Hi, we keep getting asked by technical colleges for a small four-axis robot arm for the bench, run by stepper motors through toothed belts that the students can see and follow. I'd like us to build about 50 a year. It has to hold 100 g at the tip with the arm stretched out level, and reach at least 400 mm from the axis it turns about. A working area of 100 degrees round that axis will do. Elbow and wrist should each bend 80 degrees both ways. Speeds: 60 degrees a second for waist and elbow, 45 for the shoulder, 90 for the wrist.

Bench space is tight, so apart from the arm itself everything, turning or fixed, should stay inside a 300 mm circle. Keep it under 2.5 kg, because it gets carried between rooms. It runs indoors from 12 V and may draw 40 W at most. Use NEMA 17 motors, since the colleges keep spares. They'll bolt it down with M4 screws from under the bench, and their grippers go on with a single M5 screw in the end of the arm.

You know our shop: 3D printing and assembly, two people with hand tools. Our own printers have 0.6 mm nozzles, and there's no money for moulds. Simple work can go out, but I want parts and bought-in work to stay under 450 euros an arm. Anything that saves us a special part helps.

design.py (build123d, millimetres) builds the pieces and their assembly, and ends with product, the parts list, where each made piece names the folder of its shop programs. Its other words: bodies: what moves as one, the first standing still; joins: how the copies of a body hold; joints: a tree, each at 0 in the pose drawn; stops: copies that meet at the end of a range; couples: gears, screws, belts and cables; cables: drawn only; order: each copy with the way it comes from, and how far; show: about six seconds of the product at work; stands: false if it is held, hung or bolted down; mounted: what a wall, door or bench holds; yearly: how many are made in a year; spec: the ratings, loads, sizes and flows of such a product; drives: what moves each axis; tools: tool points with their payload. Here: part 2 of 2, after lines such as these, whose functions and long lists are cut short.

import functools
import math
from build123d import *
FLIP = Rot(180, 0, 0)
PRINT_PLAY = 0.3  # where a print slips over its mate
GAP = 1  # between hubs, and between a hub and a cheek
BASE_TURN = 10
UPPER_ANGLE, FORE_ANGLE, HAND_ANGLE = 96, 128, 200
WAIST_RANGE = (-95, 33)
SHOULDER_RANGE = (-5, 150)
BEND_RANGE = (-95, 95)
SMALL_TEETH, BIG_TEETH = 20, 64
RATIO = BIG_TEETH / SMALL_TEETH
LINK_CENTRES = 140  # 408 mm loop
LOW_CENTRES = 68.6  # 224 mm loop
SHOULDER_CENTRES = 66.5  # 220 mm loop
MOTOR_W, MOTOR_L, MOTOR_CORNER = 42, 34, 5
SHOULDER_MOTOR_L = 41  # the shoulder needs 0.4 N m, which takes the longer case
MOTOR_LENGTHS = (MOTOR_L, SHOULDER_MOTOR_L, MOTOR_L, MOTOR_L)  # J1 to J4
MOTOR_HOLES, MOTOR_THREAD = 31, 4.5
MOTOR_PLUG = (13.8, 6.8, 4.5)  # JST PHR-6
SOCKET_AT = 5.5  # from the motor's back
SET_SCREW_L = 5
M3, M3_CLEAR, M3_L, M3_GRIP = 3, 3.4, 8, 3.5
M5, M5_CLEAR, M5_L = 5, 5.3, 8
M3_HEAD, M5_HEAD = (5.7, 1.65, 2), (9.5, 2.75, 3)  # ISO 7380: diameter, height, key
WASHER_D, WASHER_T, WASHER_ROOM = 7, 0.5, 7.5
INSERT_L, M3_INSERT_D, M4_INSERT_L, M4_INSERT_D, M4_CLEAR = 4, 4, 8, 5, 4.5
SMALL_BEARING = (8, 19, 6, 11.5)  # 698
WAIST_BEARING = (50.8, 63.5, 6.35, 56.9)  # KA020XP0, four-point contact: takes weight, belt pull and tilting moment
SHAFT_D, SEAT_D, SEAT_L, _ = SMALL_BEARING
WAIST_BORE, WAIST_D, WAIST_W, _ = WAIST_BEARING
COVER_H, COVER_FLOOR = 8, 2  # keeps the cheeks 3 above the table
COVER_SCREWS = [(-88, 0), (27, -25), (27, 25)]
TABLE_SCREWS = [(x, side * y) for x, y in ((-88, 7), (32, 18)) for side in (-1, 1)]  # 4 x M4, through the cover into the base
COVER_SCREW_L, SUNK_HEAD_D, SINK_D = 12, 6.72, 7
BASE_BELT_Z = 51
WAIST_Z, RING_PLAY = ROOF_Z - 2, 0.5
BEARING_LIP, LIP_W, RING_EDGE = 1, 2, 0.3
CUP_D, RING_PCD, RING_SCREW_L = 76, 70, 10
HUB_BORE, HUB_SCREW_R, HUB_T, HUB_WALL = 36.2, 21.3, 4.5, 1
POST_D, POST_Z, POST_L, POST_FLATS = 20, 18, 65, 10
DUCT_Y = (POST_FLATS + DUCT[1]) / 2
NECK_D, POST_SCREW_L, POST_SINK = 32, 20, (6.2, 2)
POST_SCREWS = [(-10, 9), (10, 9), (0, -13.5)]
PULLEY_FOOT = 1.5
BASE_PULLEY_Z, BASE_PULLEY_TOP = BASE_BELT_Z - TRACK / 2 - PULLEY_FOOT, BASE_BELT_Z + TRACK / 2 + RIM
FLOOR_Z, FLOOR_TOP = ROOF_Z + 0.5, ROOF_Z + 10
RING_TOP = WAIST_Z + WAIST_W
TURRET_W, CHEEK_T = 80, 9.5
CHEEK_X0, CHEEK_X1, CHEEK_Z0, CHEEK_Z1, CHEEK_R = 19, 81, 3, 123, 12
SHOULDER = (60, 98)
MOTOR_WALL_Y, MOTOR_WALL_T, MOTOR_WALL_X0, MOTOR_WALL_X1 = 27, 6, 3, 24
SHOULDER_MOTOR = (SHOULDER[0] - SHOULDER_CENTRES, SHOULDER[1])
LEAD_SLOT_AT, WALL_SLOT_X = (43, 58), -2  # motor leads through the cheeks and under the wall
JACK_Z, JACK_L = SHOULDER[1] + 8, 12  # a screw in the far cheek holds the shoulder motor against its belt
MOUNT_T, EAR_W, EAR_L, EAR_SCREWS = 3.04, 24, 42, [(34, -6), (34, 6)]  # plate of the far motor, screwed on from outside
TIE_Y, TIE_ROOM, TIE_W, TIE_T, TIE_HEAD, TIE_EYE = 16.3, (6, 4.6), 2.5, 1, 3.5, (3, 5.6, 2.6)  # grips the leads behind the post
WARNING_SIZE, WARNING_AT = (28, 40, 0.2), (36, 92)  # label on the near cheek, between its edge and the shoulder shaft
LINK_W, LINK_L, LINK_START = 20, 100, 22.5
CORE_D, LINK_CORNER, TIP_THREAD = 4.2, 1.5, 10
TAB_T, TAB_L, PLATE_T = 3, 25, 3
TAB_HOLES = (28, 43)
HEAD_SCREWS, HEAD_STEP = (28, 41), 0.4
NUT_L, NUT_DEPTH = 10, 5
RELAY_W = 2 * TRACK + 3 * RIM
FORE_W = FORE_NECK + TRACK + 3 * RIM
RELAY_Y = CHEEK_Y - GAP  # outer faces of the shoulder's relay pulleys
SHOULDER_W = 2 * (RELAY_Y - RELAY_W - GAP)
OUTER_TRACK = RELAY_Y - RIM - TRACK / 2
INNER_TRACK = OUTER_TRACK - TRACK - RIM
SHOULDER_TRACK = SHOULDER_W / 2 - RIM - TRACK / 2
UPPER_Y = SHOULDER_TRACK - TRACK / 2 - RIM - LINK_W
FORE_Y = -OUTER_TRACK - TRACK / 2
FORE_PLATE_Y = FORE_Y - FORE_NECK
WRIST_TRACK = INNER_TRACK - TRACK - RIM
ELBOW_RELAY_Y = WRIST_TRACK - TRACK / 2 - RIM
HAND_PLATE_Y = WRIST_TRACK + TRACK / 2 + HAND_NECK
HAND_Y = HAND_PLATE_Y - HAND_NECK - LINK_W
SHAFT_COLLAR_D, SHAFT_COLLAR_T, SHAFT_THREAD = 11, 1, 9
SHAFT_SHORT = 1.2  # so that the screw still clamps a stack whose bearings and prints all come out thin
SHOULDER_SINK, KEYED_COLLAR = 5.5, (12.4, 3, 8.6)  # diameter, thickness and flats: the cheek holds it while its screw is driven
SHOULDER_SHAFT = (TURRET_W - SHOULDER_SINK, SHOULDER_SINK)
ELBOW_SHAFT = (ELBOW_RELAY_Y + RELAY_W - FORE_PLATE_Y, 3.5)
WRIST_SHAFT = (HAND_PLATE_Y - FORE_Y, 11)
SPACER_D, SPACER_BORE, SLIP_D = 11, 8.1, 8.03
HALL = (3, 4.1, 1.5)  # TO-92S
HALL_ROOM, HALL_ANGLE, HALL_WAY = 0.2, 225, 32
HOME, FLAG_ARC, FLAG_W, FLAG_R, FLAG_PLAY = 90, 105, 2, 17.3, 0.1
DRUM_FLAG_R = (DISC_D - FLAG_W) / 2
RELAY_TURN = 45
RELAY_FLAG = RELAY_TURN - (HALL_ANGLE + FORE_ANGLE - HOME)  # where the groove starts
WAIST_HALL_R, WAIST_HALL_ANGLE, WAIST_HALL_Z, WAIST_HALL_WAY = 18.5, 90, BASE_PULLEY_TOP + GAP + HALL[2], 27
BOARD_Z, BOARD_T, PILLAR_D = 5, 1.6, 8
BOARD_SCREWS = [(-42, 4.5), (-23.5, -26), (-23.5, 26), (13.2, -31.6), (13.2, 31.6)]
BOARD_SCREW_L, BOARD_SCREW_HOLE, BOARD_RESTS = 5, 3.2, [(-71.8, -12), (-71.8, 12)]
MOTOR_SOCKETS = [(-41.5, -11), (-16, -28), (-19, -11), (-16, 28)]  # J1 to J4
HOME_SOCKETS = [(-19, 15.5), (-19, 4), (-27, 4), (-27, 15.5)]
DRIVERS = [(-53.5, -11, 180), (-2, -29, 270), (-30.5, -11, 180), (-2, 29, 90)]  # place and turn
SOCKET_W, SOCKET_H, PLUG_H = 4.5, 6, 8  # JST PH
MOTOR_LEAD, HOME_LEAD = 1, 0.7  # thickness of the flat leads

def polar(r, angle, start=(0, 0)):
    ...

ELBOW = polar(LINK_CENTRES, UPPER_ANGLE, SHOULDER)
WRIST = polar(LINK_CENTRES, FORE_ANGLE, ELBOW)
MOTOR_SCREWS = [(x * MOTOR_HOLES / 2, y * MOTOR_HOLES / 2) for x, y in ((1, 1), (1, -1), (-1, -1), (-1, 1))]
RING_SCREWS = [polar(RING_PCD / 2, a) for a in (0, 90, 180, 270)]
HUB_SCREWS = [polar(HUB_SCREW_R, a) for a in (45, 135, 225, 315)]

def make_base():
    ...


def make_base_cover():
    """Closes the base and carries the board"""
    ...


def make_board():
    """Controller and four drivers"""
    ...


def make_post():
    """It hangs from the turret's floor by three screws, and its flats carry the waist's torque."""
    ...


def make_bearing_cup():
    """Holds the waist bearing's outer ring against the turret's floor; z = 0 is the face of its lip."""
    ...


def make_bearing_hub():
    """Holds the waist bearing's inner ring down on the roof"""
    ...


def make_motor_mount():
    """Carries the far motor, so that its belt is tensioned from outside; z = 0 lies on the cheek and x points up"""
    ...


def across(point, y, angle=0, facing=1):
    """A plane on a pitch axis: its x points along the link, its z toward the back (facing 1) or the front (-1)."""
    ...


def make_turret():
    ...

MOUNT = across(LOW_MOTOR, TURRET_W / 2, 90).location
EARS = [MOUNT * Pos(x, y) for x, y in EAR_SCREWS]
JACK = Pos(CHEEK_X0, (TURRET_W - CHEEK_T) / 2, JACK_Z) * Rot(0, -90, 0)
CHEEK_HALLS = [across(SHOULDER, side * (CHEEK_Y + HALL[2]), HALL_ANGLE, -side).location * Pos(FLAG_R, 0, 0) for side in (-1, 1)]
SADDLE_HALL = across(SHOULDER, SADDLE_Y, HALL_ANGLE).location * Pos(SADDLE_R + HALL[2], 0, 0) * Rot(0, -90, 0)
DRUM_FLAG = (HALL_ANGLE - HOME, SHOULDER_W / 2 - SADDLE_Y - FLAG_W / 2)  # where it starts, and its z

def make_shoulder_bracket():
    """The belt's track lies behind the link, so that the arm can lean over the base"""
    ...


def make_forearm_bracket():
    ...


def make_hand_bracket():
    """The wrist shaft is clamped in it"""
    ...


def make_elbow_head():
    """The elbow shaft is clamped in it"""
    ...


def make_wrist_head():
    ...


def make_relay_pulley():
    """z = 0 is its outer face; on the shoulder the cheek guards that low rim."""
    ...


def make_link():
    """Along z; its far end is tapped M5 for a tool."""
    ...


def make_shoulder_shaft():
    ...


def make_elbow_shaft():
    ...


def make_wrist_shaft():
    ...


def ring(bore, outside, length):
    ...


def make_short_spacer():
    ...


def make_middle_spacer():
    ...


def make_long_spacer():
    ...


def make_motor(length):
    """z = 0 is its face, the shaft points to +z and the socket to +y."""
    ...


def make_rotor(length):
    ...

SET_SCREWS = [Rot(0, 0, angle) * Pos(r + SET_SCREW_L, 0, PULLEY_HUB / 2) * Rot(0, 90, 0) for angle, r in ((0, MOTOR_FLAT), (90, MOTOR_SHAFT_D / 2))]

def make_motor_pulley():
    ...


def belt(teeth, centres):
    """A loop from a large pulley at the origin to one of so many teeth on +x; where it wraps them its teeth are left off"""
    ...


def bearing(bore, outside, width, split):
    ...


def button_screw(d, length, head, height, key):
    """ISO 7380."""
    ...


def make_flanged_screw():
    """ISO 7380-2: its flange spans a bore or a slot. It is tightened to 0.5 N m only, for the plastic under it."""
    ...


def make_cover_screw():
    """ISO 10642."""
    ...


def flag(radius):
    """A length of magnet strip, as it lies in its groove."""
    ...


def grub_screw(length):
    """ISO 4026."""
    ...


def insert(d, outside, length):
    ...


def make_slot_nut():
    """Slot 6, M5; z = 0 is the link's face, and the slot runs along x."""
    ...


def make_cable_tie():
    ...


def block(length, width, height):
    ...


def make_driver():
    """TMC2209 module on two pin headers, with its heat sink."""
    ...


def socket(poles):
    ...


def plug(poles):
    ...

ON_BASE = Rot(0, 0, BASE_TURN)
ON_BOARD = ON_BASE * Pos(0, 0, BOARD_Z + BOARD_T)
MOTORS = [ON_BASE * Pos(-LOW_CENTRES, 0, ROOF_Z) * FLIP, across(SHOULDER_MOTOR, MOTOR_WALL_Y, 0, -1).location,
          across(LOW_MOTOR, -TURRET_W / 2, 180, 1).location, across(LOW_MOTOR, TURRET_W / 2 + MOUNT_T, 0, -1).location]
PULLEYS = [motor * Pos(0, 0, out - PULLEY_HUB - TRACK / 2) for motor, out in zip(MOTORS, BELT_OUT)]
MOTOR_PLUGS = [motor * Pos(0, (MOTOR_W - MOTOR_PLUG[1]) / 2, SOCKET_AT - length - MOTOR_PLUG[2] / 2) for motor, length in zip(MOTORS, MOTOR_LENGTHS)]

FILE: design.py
WASHERS = [motor * Pos(x, y, grip) for motor, count, grip in zip(MOTORS, (4, 3, 4, 4), (M3_GRIP, M3_GRIP, M3_GRIP, MOUNT_T))
           for x, y in MOTOR_SCREWS[:count]] + [ear * Pos(0, 0, MOUNT_T) for ear in EARS]
RING_WASHERS = [Pos(x, y, RING_TOP + M3_GRIP) for x, y in RING_SCREWS]
WAIST = Pos(0, 0, WAIST_Z)
WAIST_HALL = ON_BASE * Rot(0, 0, WAIST_HALL_ANGLE) * Pos(WAIST_HALL_R, 0, WAIST_HALL_Z) * FLIP
INSERTS = [*[ON_BASE * Pos(x, y, COVER_H) * FLIP for x, y in COVER_SCREWS], *[ON_BASE * Pos(x, y, WAIST_Z) for x, y in HUB_SCREWS],
           *[ON_BASE * Pos(x, y, BOARD_Z) for x, y in BOARD_SCREWS], *[Pos(x, y, FLOOR_Z) * FLIP for x, y in POST_SCREWS], *EARS, JACK]

RELAYS = [across(SHOULDER, -RELAY_Y, RELAY_TURN).location, across(SHOULDER, RELAY_Y, HALL_ANGLE + HAND_ANGLE - HOME - RELAY_FLAG, -1).location,
          across(ELBOW, ELBOW_RELAY_Y + RELAY_W, 0, -1).location]
FLAGS = [Pos(0, 0, BASE_PULLEY_TOP - FLAG_W) * Rot(0, 0, WAIST_HALL_ANGLE), *[relay * Rot(0, 0, RELAY_FLAG) for relay in RELAYS[:2]]]
SHOULDER_BRACKET = across(SHOULDER, SHOULDER_W / 2, UPPER_ANGLE, -1).location
ROOTS = [across(ELBOW, FORE_PLATE_Y, FORE_ANGLE).location, across(WRIST, HAND_PLATE_Y, HAND_ANGLE, -1).location]
HEADS = [across(ELBOW, UPPER_Y, UPPER_ANGLE + 180).location, across(WRIST, FORE_Y, FORE_ANGLE + 180).location]
# the middle line of each link, from its own axis
LINES = [across(axis, y + LINK_W / 2, angle).location for axis, y, angle in
         ((SHOULDER, UPPER_Y, UPPER_ANGLE), (ELBOW, FORE_Y, FORE_ANGLE), (WRIST, HAND_Y, HAND_ANGLE))]
FAR_SCREWS = tuple(LINK_CENTRES - x for x in HEAD_SCREWS)
ROOT_NUTS, HEAD_NUTS = ([line * Rot(side * 90, 0, 0) * Pos(x, 0, LINK_W / 2) for line in lines for x in places for side in (-1, 1)]
                        for lines, places in ((LINES, TAB_HOLES), (LINES[:2], FAR_SCREWS)))
# each hub: its piece, place and width, the body that it belongs to, and the body of its shaft
HUBS = [("Relay pulley-1", RELAYS[0], RELAY_W, "elbow relay", "turret"),
        ("Shoulder bracket-1", SHOULDER_BRACKET, SHOULDER_W, "upper arm", "turret"),
        ("Relay pulley-2", RELAYS[1], RELAY_W, "lower wrist relay", "turret"),
        ("Forearm bracket-1", ROOTS[0], FORE_W, "forearm", "upper arm"),
        ("Relay pulley-3", RELAYS[2], RELAY_W, "upper wrist relay", "upper arm"),
        ("Wrist head-1", HEADS[1], LINK_W, "forearm", "hand")]
BEARINGS = [place * Pos(0, 0, z) for _, place, width, _, _ in HUBS for z in (0, width - SEAT_L)]
SHAFTS = [across(SHOULDER, SHOULDER_SINK - TURRET_W / 2).location, across(ELBOW, FORE_PLATE_Y).location, across(WRIST, FORE_Y).location]
SHAFT_ENDS = [place * Pos(0, 0, stack) for place, (stack, _) in zip(SHAFTS, (SHOULDER_SHAFT, ELBOW_SHAFT, WRIST_SHAFT))]
SHIMS = [across(SHOULDER, y).location for y in (-SHOULDER_W / 2 - GAP, SHOULDER_W / 2)]
IN_HUB = Pos(0, 0, SEAT_L)
TIE = across((0, FLOOR_TOP + PRINT_PLAY / 2 + TIE_T + TIE_ROOM[1] / 2), TIE_Y - TIE_W / 2).location
WARNING = across(WARNING_AT, -TURRET_W / 2, 0, -1).location
TIP = LINES[2] * Pos(LINK_START + LINK_L, 0, 0)

if __name__ == "__main__":
    motor, rotor, motor_pulley, set_screw = make_motor(MOTOR_L), make_rotor(MOTOR_L), make_motor_pulley(), grub_screw(SET_SCREW_L)
    relay, link, slot_nut = make_relay_pulley(), make_link(), make_slot_nut()
    short_spacer = make_short_spacer()
    inner, outer = bearing(*SMALL_BEARING)
    waist_inner, waist_outer = bearing(*WAIST_BEARING)
    low_belt, long_belt = belt(SMALL_TEETH, LOW_CENTRES), belt(BIG_TEETH, LINK_CENTRES)
    m3_screw, board_screw, ring_screw, post_screw = (button_screw(M3, length, *M3_HEAD) for length in (M3_L, BOARD_SCREW_L, RING_SCREW_L, POST_SCREW_L))
    m5_screw, flanged_screw = button_screw(M5, M5_L, *M5_HEAD), make_flanged_screw()
    m3_washer, shim = ring(3.2, WASHER_D, WASHER_T), ring(SPACER_BORE, SPACER_D, GAP)
    m3_insert, m4_insert = insert(M3, M3_INSERT_D, INSERT_L), insert(4, M4_INSERT_D, M4_INSERT_L)
    hall, motor_plug = block(*HALL), block(*MOTOR_PLUG)
    socket_4, plug_4, socket_3, plug_3 = socket(4), plug(4), socket(3), plug(3)
    cover_screw, face_flag, driver = make_cover_screw(), flag(FLAG_R), make_driver()
    assembly = Compound(children=[
        ON_BASE * make_base(),  # Base-1
        ON_BASE * make_base_cover(),  # Base cover-1
        ON_BASE * Pos(0, 0, BOARD_Z) * make_board(),  # Controller board-1
        Pos(0, 0, 0) * make_post(),  # Post-1
        ON_BASE * WAIST * make_bearing_hub(),  # Bearing hub-1
        WAIST * make_bearing_cup(),  # Bearing cup-1
        WAIST * waist_inner,  # Waist bearing inner ring-1
        WAIST * waist_outer,  # Waist bearing outer ring-1
        Pos(0, 0, 0) * make_turret(),  # Turret-1
        MOUNT * make_motor_mount(),  # Motor mount-1
        JACK * Pos(0, 0, CHEEK_X0 - SHOULDER_MOTOR[0] - MOTOR_W / 2 - JACK_L) * FLIP * grub_screw(JACK_L),  # Jack screw-1
        TIE * make_cable_tie(),  # Cable tie-1
        WARNING * block(*WARNING_SIZE),  # Warning label-1
        SHOULDER_BRACKET * make_shoulder_bracket(),  # Shoulder bracket-1
        ROOTS[0] * make_forearm_bracket(),  # Forearm bracket-1
        ROOTS[1] * make_hand_bracket(),  # Hand bracket-1
        HEADS[0] * make_elbow_head(),  # Elbow head-1
        HEADS[1] * make_wrist_head(),  # Wrist head-1
        *[place * relay for place in RELAYS],  # Relay pulley
        *[line * Pos(LINK_START, 0, 0) * Rot(0, 90, 0) * link for line in LINES],  # Link
        SHAFTS[0] * make_shoulder_shaft(),  # Shoulder shaft-1
        SHAFTS[1] * make_elbow_shaft(),  # Elbow shaft-1
        SHAFTS[2] * make_wrist_shaft(),  # Wrist shaft-1
        *[place * inner for place in BEARINGS],  # Bearing inner ring
        *[place * outer for place in BEARINGS],  # Bearing outer ring
        *[place * IN_HUB * short_spacer for place in RELAYS + ROOTS[:1]],  # Short spacer
        HEADS[1] * IN_HUB * make_middle_spacer(),  # Middle spacer-1
        SHOULDER_BRACKET * IN_HUB * make_long_spacer(),  # Long spacer-1
        *[place * shim for place in SHIMS],  # Shim ring
        MOTORS[0] * motor,  # Motor-1
        MOTORS[1] * make_motor(SHOULDER_MOTOR_L),  # Shoulder motor-1
        MOTORS[2] * motor,  # Motor-3
        MOTORS[3] * motor,  # Motor-4
        MOTORS[0] * rotor,  # Motor rotor-1
        MOTORS[1] * make_rotor(SHOULDER_MOTOR_L),  # Shoulder motor rotor-1
        MOTORS[2] * rotor,  # Motor rotor-3
        MOTORS[3] * rotor,  # Motor rotor-4
        *[place * motor_pulley for place in PULLEYS],  # Motor pulley
        *[place * screw * set_screw for place in PULLEYS for screw in SET_SCREWS],  # Set screw
        ON_BASE * Pos(0, 0, BASE_BELT_Z) * Rot(0, 0, 180) * low_belt,  # Motor belt-1
        *[across(SHOULDER, y, 270).location * low_belt for y in (-INNER_TRACK, OUTER_TRACK)],  # Motor belt
        across(SHOULDER, SHOULDER_TRACK, 180).location * belt(SMALL_TEETH, SHOULDER_CENTRES),  # Shoulder belt-1
        *[across(SHOULDER, y, UPPER_ANGLE).location * long_belt for y in (-OUTER_TRACK, INNER_TRACK)],  # Link belt
        across(ELBOW, WRIST_TRACK, FORE_ANGLE).location * long_belt,  # Link belt-3
        *[place * m3_washer for place in WASHERS + RING_WASHERS],  # M3 washer
        *[place * Pos(0, 0, WASHER_T) * m3_screw for place in WASHERS],  # M3 screw
        *[ON_BASE * WAIST * Pos(x, y, HUB_T) * m3_screw for x, y in HUB_SCREWS],  # M3 screw
        *[Pos(x, y, BASE_PULLEY_Z + POST_SINK[1]) * FLIP * post_screw for x, y in POST_SCREWS],  # Post screw
        *[place * Pos(0, 0, WASHER_T) * ring_screw for place in RING_WASHERS],  # Ring screw
        *[ON_BASE * Pos(x, y, (SINK_D - SUNK_HEAD_D) / 2) * FLIP * cover_screw for x, y in COVER_SCREWS],  # Cover screw
        *[ON_BOARD * Pos(x, y) * board_screw for x, y in BOARD_SCREWS],  # Board screw
        *[place * slot_nut for place in ROOT_NUTS + HEAD_NUTS],  # Slot nut
        *[place * Pos(0, 0, TAB_T) * m5_screw for place in ROOT_NUTS],  # M5 screw
        *[place * Pos(0, 0, TAB_T) * flanged_screw for place in HEAD_NUTS],  # Head screw
        *[place * flanged_screw for place in SHAFT_ENDS],  # Shaft screw
        *[place * m3_insert for place in INSERTS],  # M3 insert
        *[ON_BASE * Pos(x, y, COVER_H) * FLIP * m4_insert for x, y in TABLE_SCREWS],  # M4 insert
        *[place * hall for place in (WAIST_HALL, SADDLE_HALL, *CHEEK_HALLS)],  # Home switch
        *[place * face_flag for place in FLAGS],  # Face magnet
        SHOULDER_BRACKET * Rot(0, 0, DRUM_FLAG[0]) * Pos(0, 0, DRUM_FLAG[1]) * flag(DRUM_FLAG_R),  # Drum magnet-1
        *[place * motor_plug for place in MOTOR_PLUGS],  # Motor plug
        *[ON_BOARD * Pos(x, y) * Rot(0, 0, turn) * driver for x, y, turn in DRIVERS],  # Stepper driver
        *[ON_BOARD * Pos(x, y) * socket_4 for x, y in MOTOR_SOCKETS],  # Driver socket
        *[ON_BOARD * Pos(x, y) * plug_4 for x, y in MOTOR_SOCKETS],  # Driver plug
        *[ON_BOARD * Pos(x, y) * socket_3 for x, y in HOME_SOCKETS],  # Switch socket
        *[ON_BOARD * Pos(x, y) * plug_3 for x, y in HOME_SOCKETS],  # Switch plug
    ])


# ---- the product

def copies(name, *numbers):
    return [f"{name}-{n}" for n in numbers]


def series(name, first, last):
    return copies(name, *range(first, last + 1))


def spot(place, x=0, y=0, z=0):
    return [round(v, 3) for v in (place * Pos(x, y, z)).position]


def way(place, x=0, y=0, z=1):
    return [round(v, 5) for v in (place * Pos(x, y, z)).position - place.position]


def tapped(d, pitch, start, end):
    return {"male": False, "d": d, "pitch": pitch, "from": list(start), "to": list(end)}


def made(folder, material, finish, **more):
    return {"folder": folder, "material": material, "finish": finish, **more}


def shaft_piece(folder, stack):
    end = stack - SHAFT_SHORT
    return made(folder, "stainless steel 303", "stainless steel", threads=[tapped(M5, 0.8, (0, 0, end), (0, 0, end - SHAFT_THREAD))])


def belt_piece(length):
    return {"bought": f"timing belt {length}-2GT-6, closed loop, glass cord", "material": "rubber", "finish": "#14147a rubber"}


def flag_piece():
    return {"bought": "flexible neodymium magnet strip 2 x 2, one pole a face", "material": "rubber", "finish": "#6e3608 rubber", "grams": 0.6}


def flanged_piece():
    return {"bought": f"flanged button head screw M5 x {M5_L}, ISO 7380-2", "material": "steel", "finish": "blackened steel",
            "threads": [{"male": True, "d": M5, "pitch": 0.8, "from": [0, 0, 0], "to": [0, 0, -M5_L]}]}


def housing(name, grams):
    return {"bought": name, "material": "PA6", "finish": "white plastic", "grams": grams}


ORANGE, YELLOW, RED, SMOKED = "#9a480a plastic", "#96980a paint", "#960e16 plastic", "#8c909e clear plastic"
HOLDING, SHOULDER_HOLDING = 0.28, 0.4
STEPPER, SHOULDER_STEPPER = (f"stepper motor NEMA 17, {MOTOR_W} x {length}, 1.8 deg, 1 A, 4.3 ohm, {torque} N m"
                             for length, torque in ((MOTOR_L, HOLDING), (SHOULDER_MOTOR_L, SHOULDER_HOLDING)))
MOTOR_THREADS = [tapped(M3, 0.5, (x, y, 0), (x, y, -MOTOR_THREAD - 0.5)) for x, y in MOTOR_SCREWS]
THIN_SECTION = "thin-section four-point ball bearing KA020XP0, 50.8 x 63.5 x 6.35, greased"
pieces = {
    "Base": made("base", "PETG", SMOKED),
    "Base cover": made("base_cover", "PETG", SMOKED),
    "Turret": made("turret", "PETG", SMOKED),
    "Controller board": made("board", "FR4", "black plastic"),
    "Post": made("post", "PA12", ORANGE),
    "Bearing hub": made("bearing_hub", "aluminium 6061-T6", "aluminium"),
    "Bearing cup": made("bearing_cup", "aluminium 6061-T6", "aluminium",
                        threads=[tapped(M3, 0.5, (x, y, WAIST_W), (x, y, -BEARING_LIP)) for x, y in RING_SCREWS]),
    "Motor mount": made("motor_mount", "aluminium 5052-H32", "aluminium"),
    "Shoulder bracket": made("shoulder_bracket", "PA12", ORANGE),
    "Forearm bracket": made("forearm_bracket", "PA12", ORANGE),
    "Hand bracket": made("hand_bracket", "PA12", ORANGE),
    "Elbow head": made("elbow_head", "PA12", ORANGE),
    "Wrist head": made("wrist_head", "PA12", ORANGE),
    "Relay pulley": made("relay_pulley", "PA12", ORANGE),
    "Link": made("link", "aluminium 6063-T6", "#8e900a anodised", threads=[tapped(M5, 0.8, (0, 0, LINK_L), (0, 0, LINK_L - TIP_THREAD))]),
    "Shoulder shaft": shaft_piece("shoulder_shaft", SHOULDER_SHAFT[0]),
    "Elbow shaft": shaft_piece("elbow_shaft", ELBOW_SHAFT[0]),
    "Wrist shaft": shaft_piece("wrist_shaft", WRIST_SHAFT[0]),
    "Short spacer": made("short_spacer", "aluminium 6061-T6", "aluminium"),
    "Middle spacer": made("middle_spacer", "aluminium 6061-T6", "aluminium"),
    "Long spacer": made("long_spacer", "aluminium 6061-T6", "aluminium"),
    "Motor": {"bought": STEPPER, "material": "steel", "finish": YELLOW, "grams": 195, "threads": MOTOR_THREADS},
    "Motor rotor": {"bought": STEPPER, "material": "steel", "finish": YELLOW, "grams": 45},
    "Shoulder motor": {"bought": SHOULDER_STEPPER, "material": "steel", "finish": YELLOW, "grams": 235, "threads": MOTOR_THREADS},
    "Shoulder motor rotor": {"bought": SHOULDER_STEPPER, "material": "steel", "finish": YELLOW, "grams": 60},
    "Motor pulley": {"bought": "timing pulley 2GT, 20 teeth, bore 5, two M3 set screws", "material": "aluminium", "finish": "aluminium", "grams": 4,
                     "threads": [tapped(M3, 0.5, spot(p, z=0.3), spot(p, z=0.5 - SET_SCREW_L)) for p in SET_SCREWS]},
    "Motor belt": belt_piece(224),
    "Shoulder belt": belt_piece(220),
    "Link belt": belt_piece(408),
    "Bearing inner ring": {"bought": "BEARING 698", "material": "steel", "finish": RED, "grams": 2.4},
    "Bearing outer ring": {"bought": "BEARING 698", "material": "steel", "finish": RED, "grams": 4.8},
    "Waist bearing inner ring": {"bought": THIN_SECTION, "material": "steel", "finish": "steel", "grams": 20},
    "Waist bearing outer ring": {"bought": THIN_SECTION, "material": "steel", "finish": "steel", "grams": 25},
    "Shim ring": {"bought": "shim washer 8 x 11 x 1", "material": "steel", "finish": "steel"},
    "Cable tie": {"bought": "cable tie 2.5 x 100", "material": "PA6", "finish": "white plastic", "grams": 0.1, "flexible": True},
    "Warning label": {"bought": "self-adhesive warning label 28 x 40, 'Keep hands and heads from under the arm. It drops without power.'",
                      "material": "PETG", "finish": "#96980a plastic", "grams": 0.3},
    # the screws are bought with a dry locking coat, which runs in freely and cures afterwards; liquid lockers crack PETG
    "Jack screw": {"bought": f"ISO4026 M3x{JACK_L}"},
    "Post screw": {"bought": f"ISO7380 M3x{POST_SCREW_L}", "finish": "blackened steel"},
    "Ring screw": {"bought": f"ISO7380 M3x{RING_SCREW_L}", "finish": "blackened steel"},
    "Set screw": {"bought": f"ISO4026 M3x{SET_SCREW_L}"},
    "M3 screw": {"bought": f"ISO7380 M3x{M3_L}", "finish": "blackened steel"},
    "Cover screw": {"bought": f"ISO10642 M3x{COVER_SCREW_L}"},
    "Board screw": {"bought": f"ISO7380 M3x{BOARD_SCREW_L}", "finish": "blackened steel"},
    "M5 screw": {"bought": f"ISO7380 M5x{M5_L}", "finish": "blackened steel"},
    "Head screw": flanged_piece(),
    "Shaft screw": flanged_piece(),
    "M3 washer": {"bought": "ISO7089 M3", "finish": "blackened steel"},
    "Slot nut": {"bought": "T-slot nut M5, slot 6", "material": "steel", "finish": "zinc steel",
                 "threads": [tapped(M5, 0.8, (0, 0, -0.7), (0, 0, -NUT_DEPTH))]},
    "M3 insert": {"bought": f"INSERT M3x{INSERT_L}"},
    "M4 insert": {"bought": f"INSERT M4x{M4_INSERT_L}"},
    "Face magnet": flag_piece(),
    "Drum magnet": flag_piece(),
    "Home switch": {"bought": "Hall sensor SS441A, TO-92S, 5 V 7 mA", "material": "epoxy", "finish": "black plastic", "grams": 0.1},
    "Stepper driver": {"bought": "stepper driver module TMC2209 with heat sink, 28 V 2 A", "material": "FR4", "finish": "#7d8288 plastic", "grams": 2.5},
    "Motor plug": {**housing("plug JST PHR-6, 2 A", 0.4), "finish": "#96980a plastic"},
    "Driver socket": housing("socket JST B4B-PH-K, 2 A", 0.3),
    "Driver plug": housing("plug JST PHR-4, 2 A", 0.3),
    "Switch socket": housing("socket JST B3B-PH-K, 2 A", 0.2),
    "Switch plug": housing("plug JST PHR-3, 2 A", 0.2),
}

AXES = ("waist", "shoulder", "elbow", "wrist")
SPEEDS = (60, 45, 60, 90)
TORQUES = (HOLDING, SHOULDER_HOLDING, HOLDING, HOLDING)
CASES = ["Motor-1", "Shoulder motor-1", "Motor-3", "Motor-4"]
ROTORS = ["Motor rotor-1", "Shoulder motor rotor-1", "Motor rotor-3", "Motor rotor-4"]
IN_HUBS = ["Short spacer-1", "Long spacer-1", "Short spacer-2", "Short spacer-4", "Short spacer-3", "Middle spacer-1"]
bodies = {
    "base": ["Base-1"],
    "turret": ["Turret-1", "Post-1", "Bearing cup-1", "Waist bearing outer ring-1", "Motor mount-1", "Jack screw-1", "Cable tie-1", "Shoulder shaft-1",
               "Shaft screw-1", *series("Ring screw", 1, 4), *series("Post screw", 1, 3), *series("M3 insert", 13, 18),
               "Shoulder belt-1", *copies("Motor belt", 2, 3), *copies("Shim ring", 1, 2), "Face magnet-1", "Warning label-1",
               *CASES[1:], *series("Motor plug", 2, 4), *series("Home switch", 2, 4), *series("M3 screw", 5, 17), *series("M3 washer", 5, 21)],
    "upper arm": ["Link-1", "Elbow head-1", "Elbow shaft-1", "Shaft screw-2", "Drum magnet-1", *copies("Link belt", 1, 2),
                  *series("Slot nut", 1, 4), *series("M5 screw", 1, 4), *series("Slot nut", 13, 16), *series("Head screw", 1, 4)],
    "forearm": ["Link-2", "Link belt-3", *series("Slot nut", 5, 8), *series("M5 screw", 5, 8), *series("Slot nut", 17, 20), *series("Head screw", 5, 8)],
    "hand": ["Link-3", "Hand bracket-1", "Wrist shaft-1", "Shaft screw-3", *series("Slot nut", 9, 12), *series("M5 screw", 9, 12)],
    "elbow relay": ["Face magnet-2"], "lower wrist relay": ["Face magnet-3"], "upper wrist relay": [],
    **{f"{axis} rotor": [ROTORS[n - 1], f"Motor pulley-{n}", *copies("Set screw", 2 * n - 1, 2 * n)] for n, axis in enumerate(AXES, 1)},
}
joins = [["Waist bearing inner ring-1", "Bearing hub-1", "press"], ["Waist bearing outer ring-1", "Bearing cup-1", "press"],
         ["Cable tie-1", "Turret-1", "tie"], ["Warning label-1", "Turret-1", "glue"],
         *[[c, "Base-1", "press"] for c in series("M3 insert", 1, 7) + series("M4 insert", 1, 4)],
         *[[c, "Base cover-1", "press"] for c in series("M3 insert", 8, 12)], *[[c, "Turret-1", "press"] for c in series("M3 insert", 13, 18)],
         *[[f"Home switch-{n}", host, "glue"] for n, host in enumerate(("Base-1", "Turret-1", "Turret-1", "Turret-1"), 1)],
         *[[f"Face magnet-{n}", host, "glue"] for n, host in enumerate(("Post-1", "Relay pulley-1", "Relay pulley-2"), 1)],
         ["Drum magnet-1", "Shoulder bracket-1", "glue"]]
for n in range(1, 5):
    joins += [[f"Motor plug-{n}", CASES[n - 1], "press"], [f"Stepper driver-{n}", "Controller board-1", "solder"]]
    for kind in ("Driver", "Switch"):
        joins += [[f"{kind} socket-{n}", "Controller board-1", "solder"], [f"{kind} plug-{n}", f"{kind} socket-{n}", "press"]]
for k, (hub, _, _, body, shaft_body) in enumerate(HUBS):
    outers = copies("Bearing outer ring", 2 * k + 1, 2 * k + 2)
    bodies[body] += [hub, *outers]
    bodies[shaft_body] += [IN_HUBS[k], *copies("Bearing inner ring", 2 * k + 1, 2 * k + 2)]
    joins += [[c, hub, "press"] for c in outers]

UP, DOWN, FRONT, BACK = [0, 0, 1], [0, 0, -1], [0, -1, 0], [0, 1, 0]


def hinge(name, on, moves, place, axis=FRONT, limits=None, posed=0):
    return {"name": name, "type": "hinge", "on": on, "moves": moves, "at": spot(place), "axis": axis,
            **({"range": [v - posed for v in limits]} if limits else {})}


# A relay turns on the shaft of the link below the one named here; it is measured from the link along which its belt runs
joints = [hinge("waist", "base", "turret", WAIST, UP, WAIST_RANGE, -BASE_TURN),
          hinge("shoulder", "turret", "upper arm", LINES[0], FRONT, SHOULDER_RANGE, UPPER_ANGLE),
          hinge("elbow", "upper arm", "forearm", LINES[1], FRONT, BEND_RANGE, FORE_ANGLE - UPPER_ANGLE),
          hinge("wrist", "forearm", "hand", LINES[2], FRONT, BEND_RANGE, HAND_ANGLE - FORE_ANGLE),
          hinge("elbow relay", "upper arm", "elbow relay", RELAYS[0]),
          hinge("upper wrist relay", "forearm", "upper wrist relay", RELAYS[2]),
          hinge("lower wrist relay", "upper arm", "lower wrist relay", RELAYS[1]),
          hinge("waist rotor", "base", "waist rotor", MOTORS[0], UP),
          *[hinge(f"{axis} rotor", "turret", f"{axis} rotor", place) for axis, place in zip(AXES[1:], MOTORS[1:])]]
# The belts turn the elbow motor by RATIO x (shoulder + elbow), and the wrist motor by RATIO x (shoulder + elbow + wrist).
couples = [{"follows": follows, "drive": drive, "between": [follower, driver], "belt": loop} for follows, drive, follower, driver, loop in (
    ("waist rotor", "waist", "Motor pulley-1", "Post-1", "Motor belt-1"),
    ("shoulder rotor", "shoulder", "Motor pulley-2", "Shoulder bracket-1", "Shoulder belt-1"),
    ("elbow relay", "elbow", "Relay pulley-1", "Forearm bracket-1", "Link belt-1"),
    ("elbow rotor", "elbow relay", "Motor pulley-3", "Relay pulley-1", "Motor belt-2"),
    ("upper wrist relay", "wrist", "Relay pulley-3", "Hand bracket-1", "Link belt-3"),
    ("lower wrist relay", "upper wrist relay", "Relay pulley-2", "Relay pulley-3", "Link belt-2"),
    ("wrist rotor", "lower wrist relay", "Motor pulley-4", "Relay pulley-2", "Motor belt-3"))]
stops = [{"joint": joint["name"], "at": joint["range"][end], "between": pair} for joint, ends, pair in zip(
    joints, ((1,), (0, 1), (0, 1), (0, 1)),
    (["Turret-1", "Base-1"], ["Shoulder bracket-1", "Turret-1"], ["Forearm bracket-1", "Elbow head-1"], ["Hand bracket-1", "Wrist head-1"])) for end in ends]
# Stretched level with 100 g the arm takes 1.2 N m, which the belts share: shoulder 0.64, elbow 0.39, wrist 0.16. Ramps of 0.5 s add 0.06.
# The waist needs 0.2: 0.02 for its bearing, the rest for speeding up.
# In microsteps a motor gives its holding torque at 1 A rms (1.41 A peak). The controller sets each current by the pose: 1 A rms only while the
# stretched arm moves (peak), 0.7 A at most to hold it and as a mean over minutes (rated; 4.2 W, 62 C at the shoulder).
# The elbow holds with 0.6 A or less (56 C), waist and wrist with 0.4 A or less (38 C).
# Waist and wrist never get more than 0.7 A, moving or not, to keep the whole arm under 40 W.
LASTING, BELT_YIELD = 0.7, 0.96
TOP_CURRENT = (LASTING, 1, 1, LASTING)  # A rms, J1 to J4
drives = [{"joint": axis, "by": [CASES[k], ROTORS[k]], "rated": round(LASTING * TORQUES[k] * RATIO * BELT_YIELD, 2),
           "peak": round(TOP_CURRENT[k] * TORQUES[k] * RATIO * BELT_YIELD, 2), "speed": SPEEDS[k], "brake": False,
           **({"with": AXES[k - 1]} if k > 1 else {})} for k, axis in enumerate(AXES)]


def put(names, side=None, travel=30):
    return {"put": [names] if isinstance(names, str) else names, **({"from": side, "travel": travel} if side else {})}


def group(name, steps, side, travel):
    return [{"group": name, "steps": steps}, put(f"@{name}", side, travel)]


def looped(*names):
    return [{"put": [name], "in_place": "wound"} for name in names]


def rings(n, kind="Bearing"):
    return [f"{kind} inner ring-{n}", f"{kind} outer ring-{n}"]


def hub_steps(k):
    hub, place = HUBS[k][:2]
    return [put(hub), put(rings(2 * k + 1), way(place, z=-1)), put(IN_HUBS[k], way(place), 40), put(rings(2 * k + 2), way(place), 40)]


def screwed(first, last, side, travel=16):
    return [put(series(name, first, last), side, travel) for name in ("M3 washer", "M3 screw")]


def motor_steps(n, *more):
    """A motor with its pulley and plug, and what else is screwed to it on the bench."""
    place = MOTORS[n - 1]
    steps = [put([CASES[n - 1], ROTORS[n - 1]]), put(f"Motor pulley-{n}", way(place)), put(f"Motor plug-{n}", way(place, 0, 1, 0), 12),
             *[put(f"Set screw-{2 * n - 1 + k}", way(place * screw), 10) for k, screw in enumerate(SET_SCREWS)], *more]
    return group(f"motor {n}", steps, way(place, z=-1), 35)


def nuts_in(first, side):
    return [put(series("Slot nut", first + 2, first + 3), side, 35), put(series("Slot nut", first, first + 1), side, 20)]


def tab_screws(first):
    return [put(copies("M5 screw", first + k, first + k + 2), way(ROOT_NUTS[first + k - 1]), 15) for k in (0, 1)]


def head_steps(first):
    """The nuts hang loose on their screws, between the keys, when a head slides onto its link."""
    nut = first + len(ROOT_NUTS)
    return [put(series("Slot nut", nut, nut + 3), FRONT, 20),
            *[put(copies("Head screw", first + k, first + k + 2), way(HEAD_NUTS[first + k - 1]), 15) for k in (0, 1)]]


def shaft_steps(name, screw):
    return [put(name, FRONT, 90), put(screw, BACK, 15)]


OUT, IN = ([way(line, x, 0, 0) for line in LINES] for x in (1, -1))
board_steps = [put("Controller board-1"), *[put(series(name, 1, 4), UP, 15) for name in ("Stepper driver", "Driver socket", "Switch socket")]]

# The arm is built on the bench. A 59 mm pin, a tool that the shaft later pushes out, keeps its three shoulder hubs and two shims in line.
# The elbow's belt goes on before the forearm's link closes the way.
arm_steps = [
    put("Link-1"), *nuts_in(1, IN[0]), *group("elbow head", [put("Elbow head-1"), *head_steps(1)], OUT[0], 45),
    *group("shoulder hub", hub_steps(1) + [put("Drum magnet-1", way(SHOULDER_BRACKET, *polar(1, DRUM_FLAG[0] + FLAG_ARC / 2), 0), 15)], IN[0], 45),
    *tab_screws(1), put("Shim ring-1", FRONT, 10), put("Shim ring-2", BACK, 10),
    *group("elbow relay", hub_steps(0) + [put("Face magnet-2", FRONT, 10)], FRONT, 30),
    *group("lower wrist relay", hub_steps(2) + [put("Face magnet-3", BACK, 10)], BACK, 30),
    *group("elbow hub", hub_steps(3), FRONT, 40), *group("upper wrist relay", hub_steps(4), BACK, 30),
    *shaft_steps("Elbow shaft-1", "Shaft screw-2"), *looped("Link belt-1"),
    *group("forearm", [put("Link-2"), *nuts_in(5, IN[1]), *group("wrist hub", hub_steps(5) + head_steps(5), OUT[1], 45)], OUT[1], 30), *tab_screws(5),
    *group("hand", [put("Link-3"), *nuts_in(9, IN[2]), put("Hand bracket-1", IN[2], 45), *tab_screws(9)], BACK, 40),
    *shaft_steps("Wrist shaft-1", "Shaft screw-3"), *looped("Link belt-3", "Link belt-2"),
]
order = [
    put("Base-1"), put(series("M3 insert", 1, 3) + series("M4 insert", 1, 4), DOWN, 12), put(series("M3 insert", 4, 7), UP, 10),
    put("Home switch-1", DOWN, 60),
    *group("waist bearing", [put("Bearing cup-1"), put(rings(1, "Waist bearing"), UP, 15), put("Bearing hub-1", UP, 15)], UP, 15),
    put(series("M3 screw", 18, 21), UP, 16),
    *group("turret", [put("Turret-1"), put(series("M3 insert", 13, 15), DOWN, 10), put(series("M3 insert", 16, 17), BACK, 10),
                      put("M3 insert-18", way(JACK), 10), put("Home switch-2", way(SADDLE_HALL), 10), put("Home switch-3", BACK, 10),
                      put("Home switch-4", FRONT, 10)], UP, 90),
    put(series("M3 washer", 18, 21), UP, 16), put(series("Ring screw", 1, 4), UP, 16),
    # the three short belts already hang round their hubs when the arm is lowered in; they are listed where they are laid on the motors
    *group("arm", arm_steps, UP, 60), *shaft_steps("Shoulder shaft-1", "Shaft screw-1"),
    # each belt is tensioned as its motor goes on: the near motor before the far one, and the shoulder's before the post
    *motor_steps(2), *looped("Shoulder belt-1"), put("Jack screw-1", way(JACK, z=-1), 70), *screwed(5, 7, FRONT),
    *motor_steps(3), *looped("Motor belt-2"), *screwed(8, 11, BACK),
    *motor_steps(4, put("Motor mount-1", FRONT), *screwed(12, 15, FRONT)), *looped("Motor belt-3"), *screwed(16, 17, BACK),
    *group("post", [put("Post-1"), put("Face magnet-1", UP, 10)], DOWN, 85), put(series("Post screw", 1, 3), DOWN, 65),
    *motor_steps(1), *looped("Motor belt-1"), *screwed(1, 4, DOWN, 65),
    # the leads come with their plugs on, and go down the post one after the other; the cover closes the base when they are plugged in
    {"put": ["Cable tie-1"], "in_place": "tied"},
    *group("cover", [put("Base cover-1"), put(series("M3 insert", 8, 12), UP, 10), *group("board", board_steps, UP, 30),
                     put(series("Board screw", 1, 5), UP, 15), put(series("Driver plug", 1, 4) + series("Switch plug", 1, 4), UP, 15)], DOWN, 30),
    put(series("Cover screw", 1, 3), DOWN, 15),
    put("Warning label-1", FRONT),
]


def lead(d, on_turret, on_base):
    """A flat lead through corners, each rounded to a little over three thicknesses."""
    corners = [("turret", Vector(p)) for p in on_turret] + [("base", Vector(p)) for p in on_base]
    legs = [(b - a).normalized() for (_, a), (_, b) in zip(corners, corners[1:])]
    through = [(*corners[0], legs[0])]
    for (body, corner), before, after in zip(corners[1:], legs, legs[1:]):
        back = 3.2 * d * math.tan(math.radians(before.get_angle(after)) / 2)
        through += [(body, corner - before * back, before)] + [(body, corner + after * back, after)] * (back > 0.01)
    through += [(*corners[-1], legs[-1])]
    return {"d": d, "cores": CORES[d], "finish": "grey plastic",
            "through": [[body, [round(v, 2) for v in p], [round(v, 4) for v in t]] for body, p, t in through]}


def into(socket_at):
    return [spot(ON_BASE, *socket_at, OVER_PLUGS), spot(ON_BOARD, *socket_at, PLUG_H)]


def turret_lead(d, start, lane, heading, socket_at):
    """From its start through the tie, down the duct and the post's bore, and out under the post to the board."""
    x, y, z = LANE * lane, DUCT_Y + ROWS[d][0], ROWS[d][1]
    out, low = ON_BASE * Rot(0, 0, heading) * Pos(POST_D / 2 + 2, 0, 0), BOARD_Z + BOARD_T + z - FLOOR_TOP
    return lead(d, [*start, (x, y, z), (x, y, FLOOR_Z), (x, y - DUCT_Y, BASE_PULLEY_Z + PULLEY_FOOT)],
                [(x, y - DUCT_Y, POST_Z + 2), (x, y - DUCT_Y, low), spot(out, z=low), spot(out, z=OVER_PLUGS), *into(socket_at)])


def along_wall(d, x, y, lane):
    """Along the foot of the motor's wall, to the back of the tie."""
    return [(x, y, ROWS[d][1]), (LANE * lane, y, ROWS[d][1])]


def from_plug(n):
    return [spot(MOTORS[n - 1], 0, MOTOR_W / 2 + out, SOCKET_AT - MOTOR_LENGTHS[n - 1]) for out in (0, 4)]


def through_cheek(n, side, inward):
    x, z = LEAD_SLOT_AT
    start = from_plug(n)[0]
    return [start, (*start[:2], z), (x, side * (TURRET_W / 2 + 4), z), (x, side * inward, z), (x, side * inward, MOTOR_ROW)]


def from_groove(hall):
    return [spot(hall, x, 0, z) for x, z in ((HALL[0] / 2, HALL[2] / 2), (7, HALL[2] / 2), (11.5, 3))]


# Rails: 12 V 5 A from a plug-top supply, through the jack and a 4 A fuse. 5 V 0.1 A comes from the controller module, and stays on.
# A box with two buttons plugs into the four-pole header J2. Its halt button reaches pin A5: the controller ramps down and keeps holding.
#   Its latching stop button cuts the motor rail (12 V, 3 A at most) and lays it on the 1 ohm resistor R12, into which the motors then brake.
# Motors 1 to 4 (waist, shoulder, elbow, wrist; 0.7, 1, 1 and 0.7 A rms, 1.41 A peak at most): modules A2 to A5 (TMC2209, 2 A rms), sockets J3 to J6 (2 A),
#   four-core lead AWG 26. Pins A3 and A4 set the currents. The drivers stay on while the controller restarts.
# Home switches 1 to 4 (5 V, 7 mA): the controller's pins A1, A2, D11 and D12, sockets J7 to J10, three-core lead AWG 30. Pin A0 senses the motor rail.
#   The shoulder homes first, with both bends held; then the elbow, the wrist and the waist.
# There are no holding brakes, encoders or fans. Cut off, the arm drops onto its stops or the table, braked by 0.3 N m a joint at most,
#   so it is laid on the shoulder's stop before it is switched off. The board's 3 W leave through the base's walls and its opening.
OVER_PLUGS, MOTOR_ROW, HOME_ROW, LANE = BOARD_Z + BOARD_T + PLUG_H + 5.5, FLOOR_TOP + 3.2, FLOOR_TOP + 4.4, 1.4
CORES, ROWS = {MOTOR_LEAD: 4, HOME_LEAD: 3}, {MOTOR_LEAD: (0.7, MOTOR_ROW), HOME_LEAD: (-0.7, HOME_ROW)}
BEHIND_MOTOR = MOTOR_WALL_Y + SHOULDER_MOTOR_L + 3
cables = [
    lead(MOTOR_LEAD, [], [*from_plug(1), *[spot(ON_BASE, -LOW_CENTRES, y, z) for y, z in ((-25, 84), (-22, 72), (-22, OVER_PLUGS))],
                          *into(MOTOR_SOCKETS[0])]),
    turret_lead(MOTOR_LEAD, [*from_plug(2), (SHOULDER_MOTOR[0], BEHIND_MOTOR, from_plug(2)[1][2]), (-LANE, BEHIND_MOTOR, MOTOR_ROW)],
                -1, 225, MOTOR_SOCKETS[1]),
    turret_lead(MOTOR_LEAD, [*through_cheek(3, -1, 24), (18, -24, MOTOR_ROW), *along_wall(MOTOR_LEAD, 18, 19, 1)], 1, 240, MOTOR_SOCKETS[2]),
    turret_lead(MOTOR_LEAD, [*through_cheek(4, 1, 20.2), (0, 20.2, MOTOR_ROW)], 0, 110, MOTOR_SOCKETS[3]),
    lead(HOME_LEAD, [], [spot(WAIST_HALL, HALL[0] / 2, 0, HALL[2] / 2), spot(WAIST_HALL, 7, 0, HALL[2] / 2), spot(WAIST_HALL, 7, 0, WAIST_HALL_Z - 30),
                         *into(HOME_SOCKETS[0])]),
    turret_lead(HOME_LEAD, [spot(SADDLE_HALL, x, 0, HALL[2] / 2) for x in (HALL[0] / 2, 7)]
                + [(38, -1, HOME_ROW), (22, -1, HOME_ROW), *along_wall(HOME_LEAD, 22, 18.6, 1)], 1, 200, HOME_SOCKETS[1]),
    turret_lead(HOME_LEAD, [*from_groove(CHEEK_HALLS[0]), (20, -27, HOME_ROW), *along_wall(HOME_LEAD, 20, 19.4, 0)], 0, 170, HOME_SOCKETS[2]),
    turret_lead(HOME_LEAD, [*from_groove(CHEEK_HALLS[1]), (30, 27, HOME_ROW), *along_wall(HOME_LEAD, 30, 20.2, -1)], -1, 140, HOME_SOCKETS[3]),
]

product = {
    "name": "Four-axis belt-driven stepper arm",
    "yearly": 50,
    "pieces": pieces,
    "bodies": bodies,
    "joins": joins,
    "joints": joints,
    "stops": stops,
    "couples": couples,
    "drives": drives,
    "tools": [{"on": "Link-3", "at": spot(TIP), "payload_kg": 0.1}],
    "cables": cables,
    "order": order,
    "show": [{"move": {"waist": -60, "shoulder": -10, "elbow": 20, "wrist": -10}, "seconds": 1.3},
             {"move": {"waist": -60, "shoulder": 40, "elbow": 58, "wrist": -30}, "seconds": 1.2},
             {"move": {"waist": -20, "shoulder": 0, "elbow": -20, "wrist": -70}, "seconds": 1.4},
             {"move": {"waist": 30, "shoulder": -50, "elbow": -100, "wrist": -135}, "seconds": 1.5},
             {"move": {"waist": 0, "shoulder": 0, "elbow": 0, "wrist": 0}, "seconds": 1.8}],
    # it tips when it reaches out, so four M4 screws hold it to the table
    "stands": False,
    "mounted": ["Base cover-1"],
    "spec": {"grams": 2000, "volts": 12, "watts": 40, "mates": [["Base-1", "NEMA 17"], ["Turret-1", "NEMA 17"], ["Link-3", "M5"]],
             "loads": [{"on": "Link-3", "newtons": 1, "way": DOWN, "at": spot(TIP)}]},
}
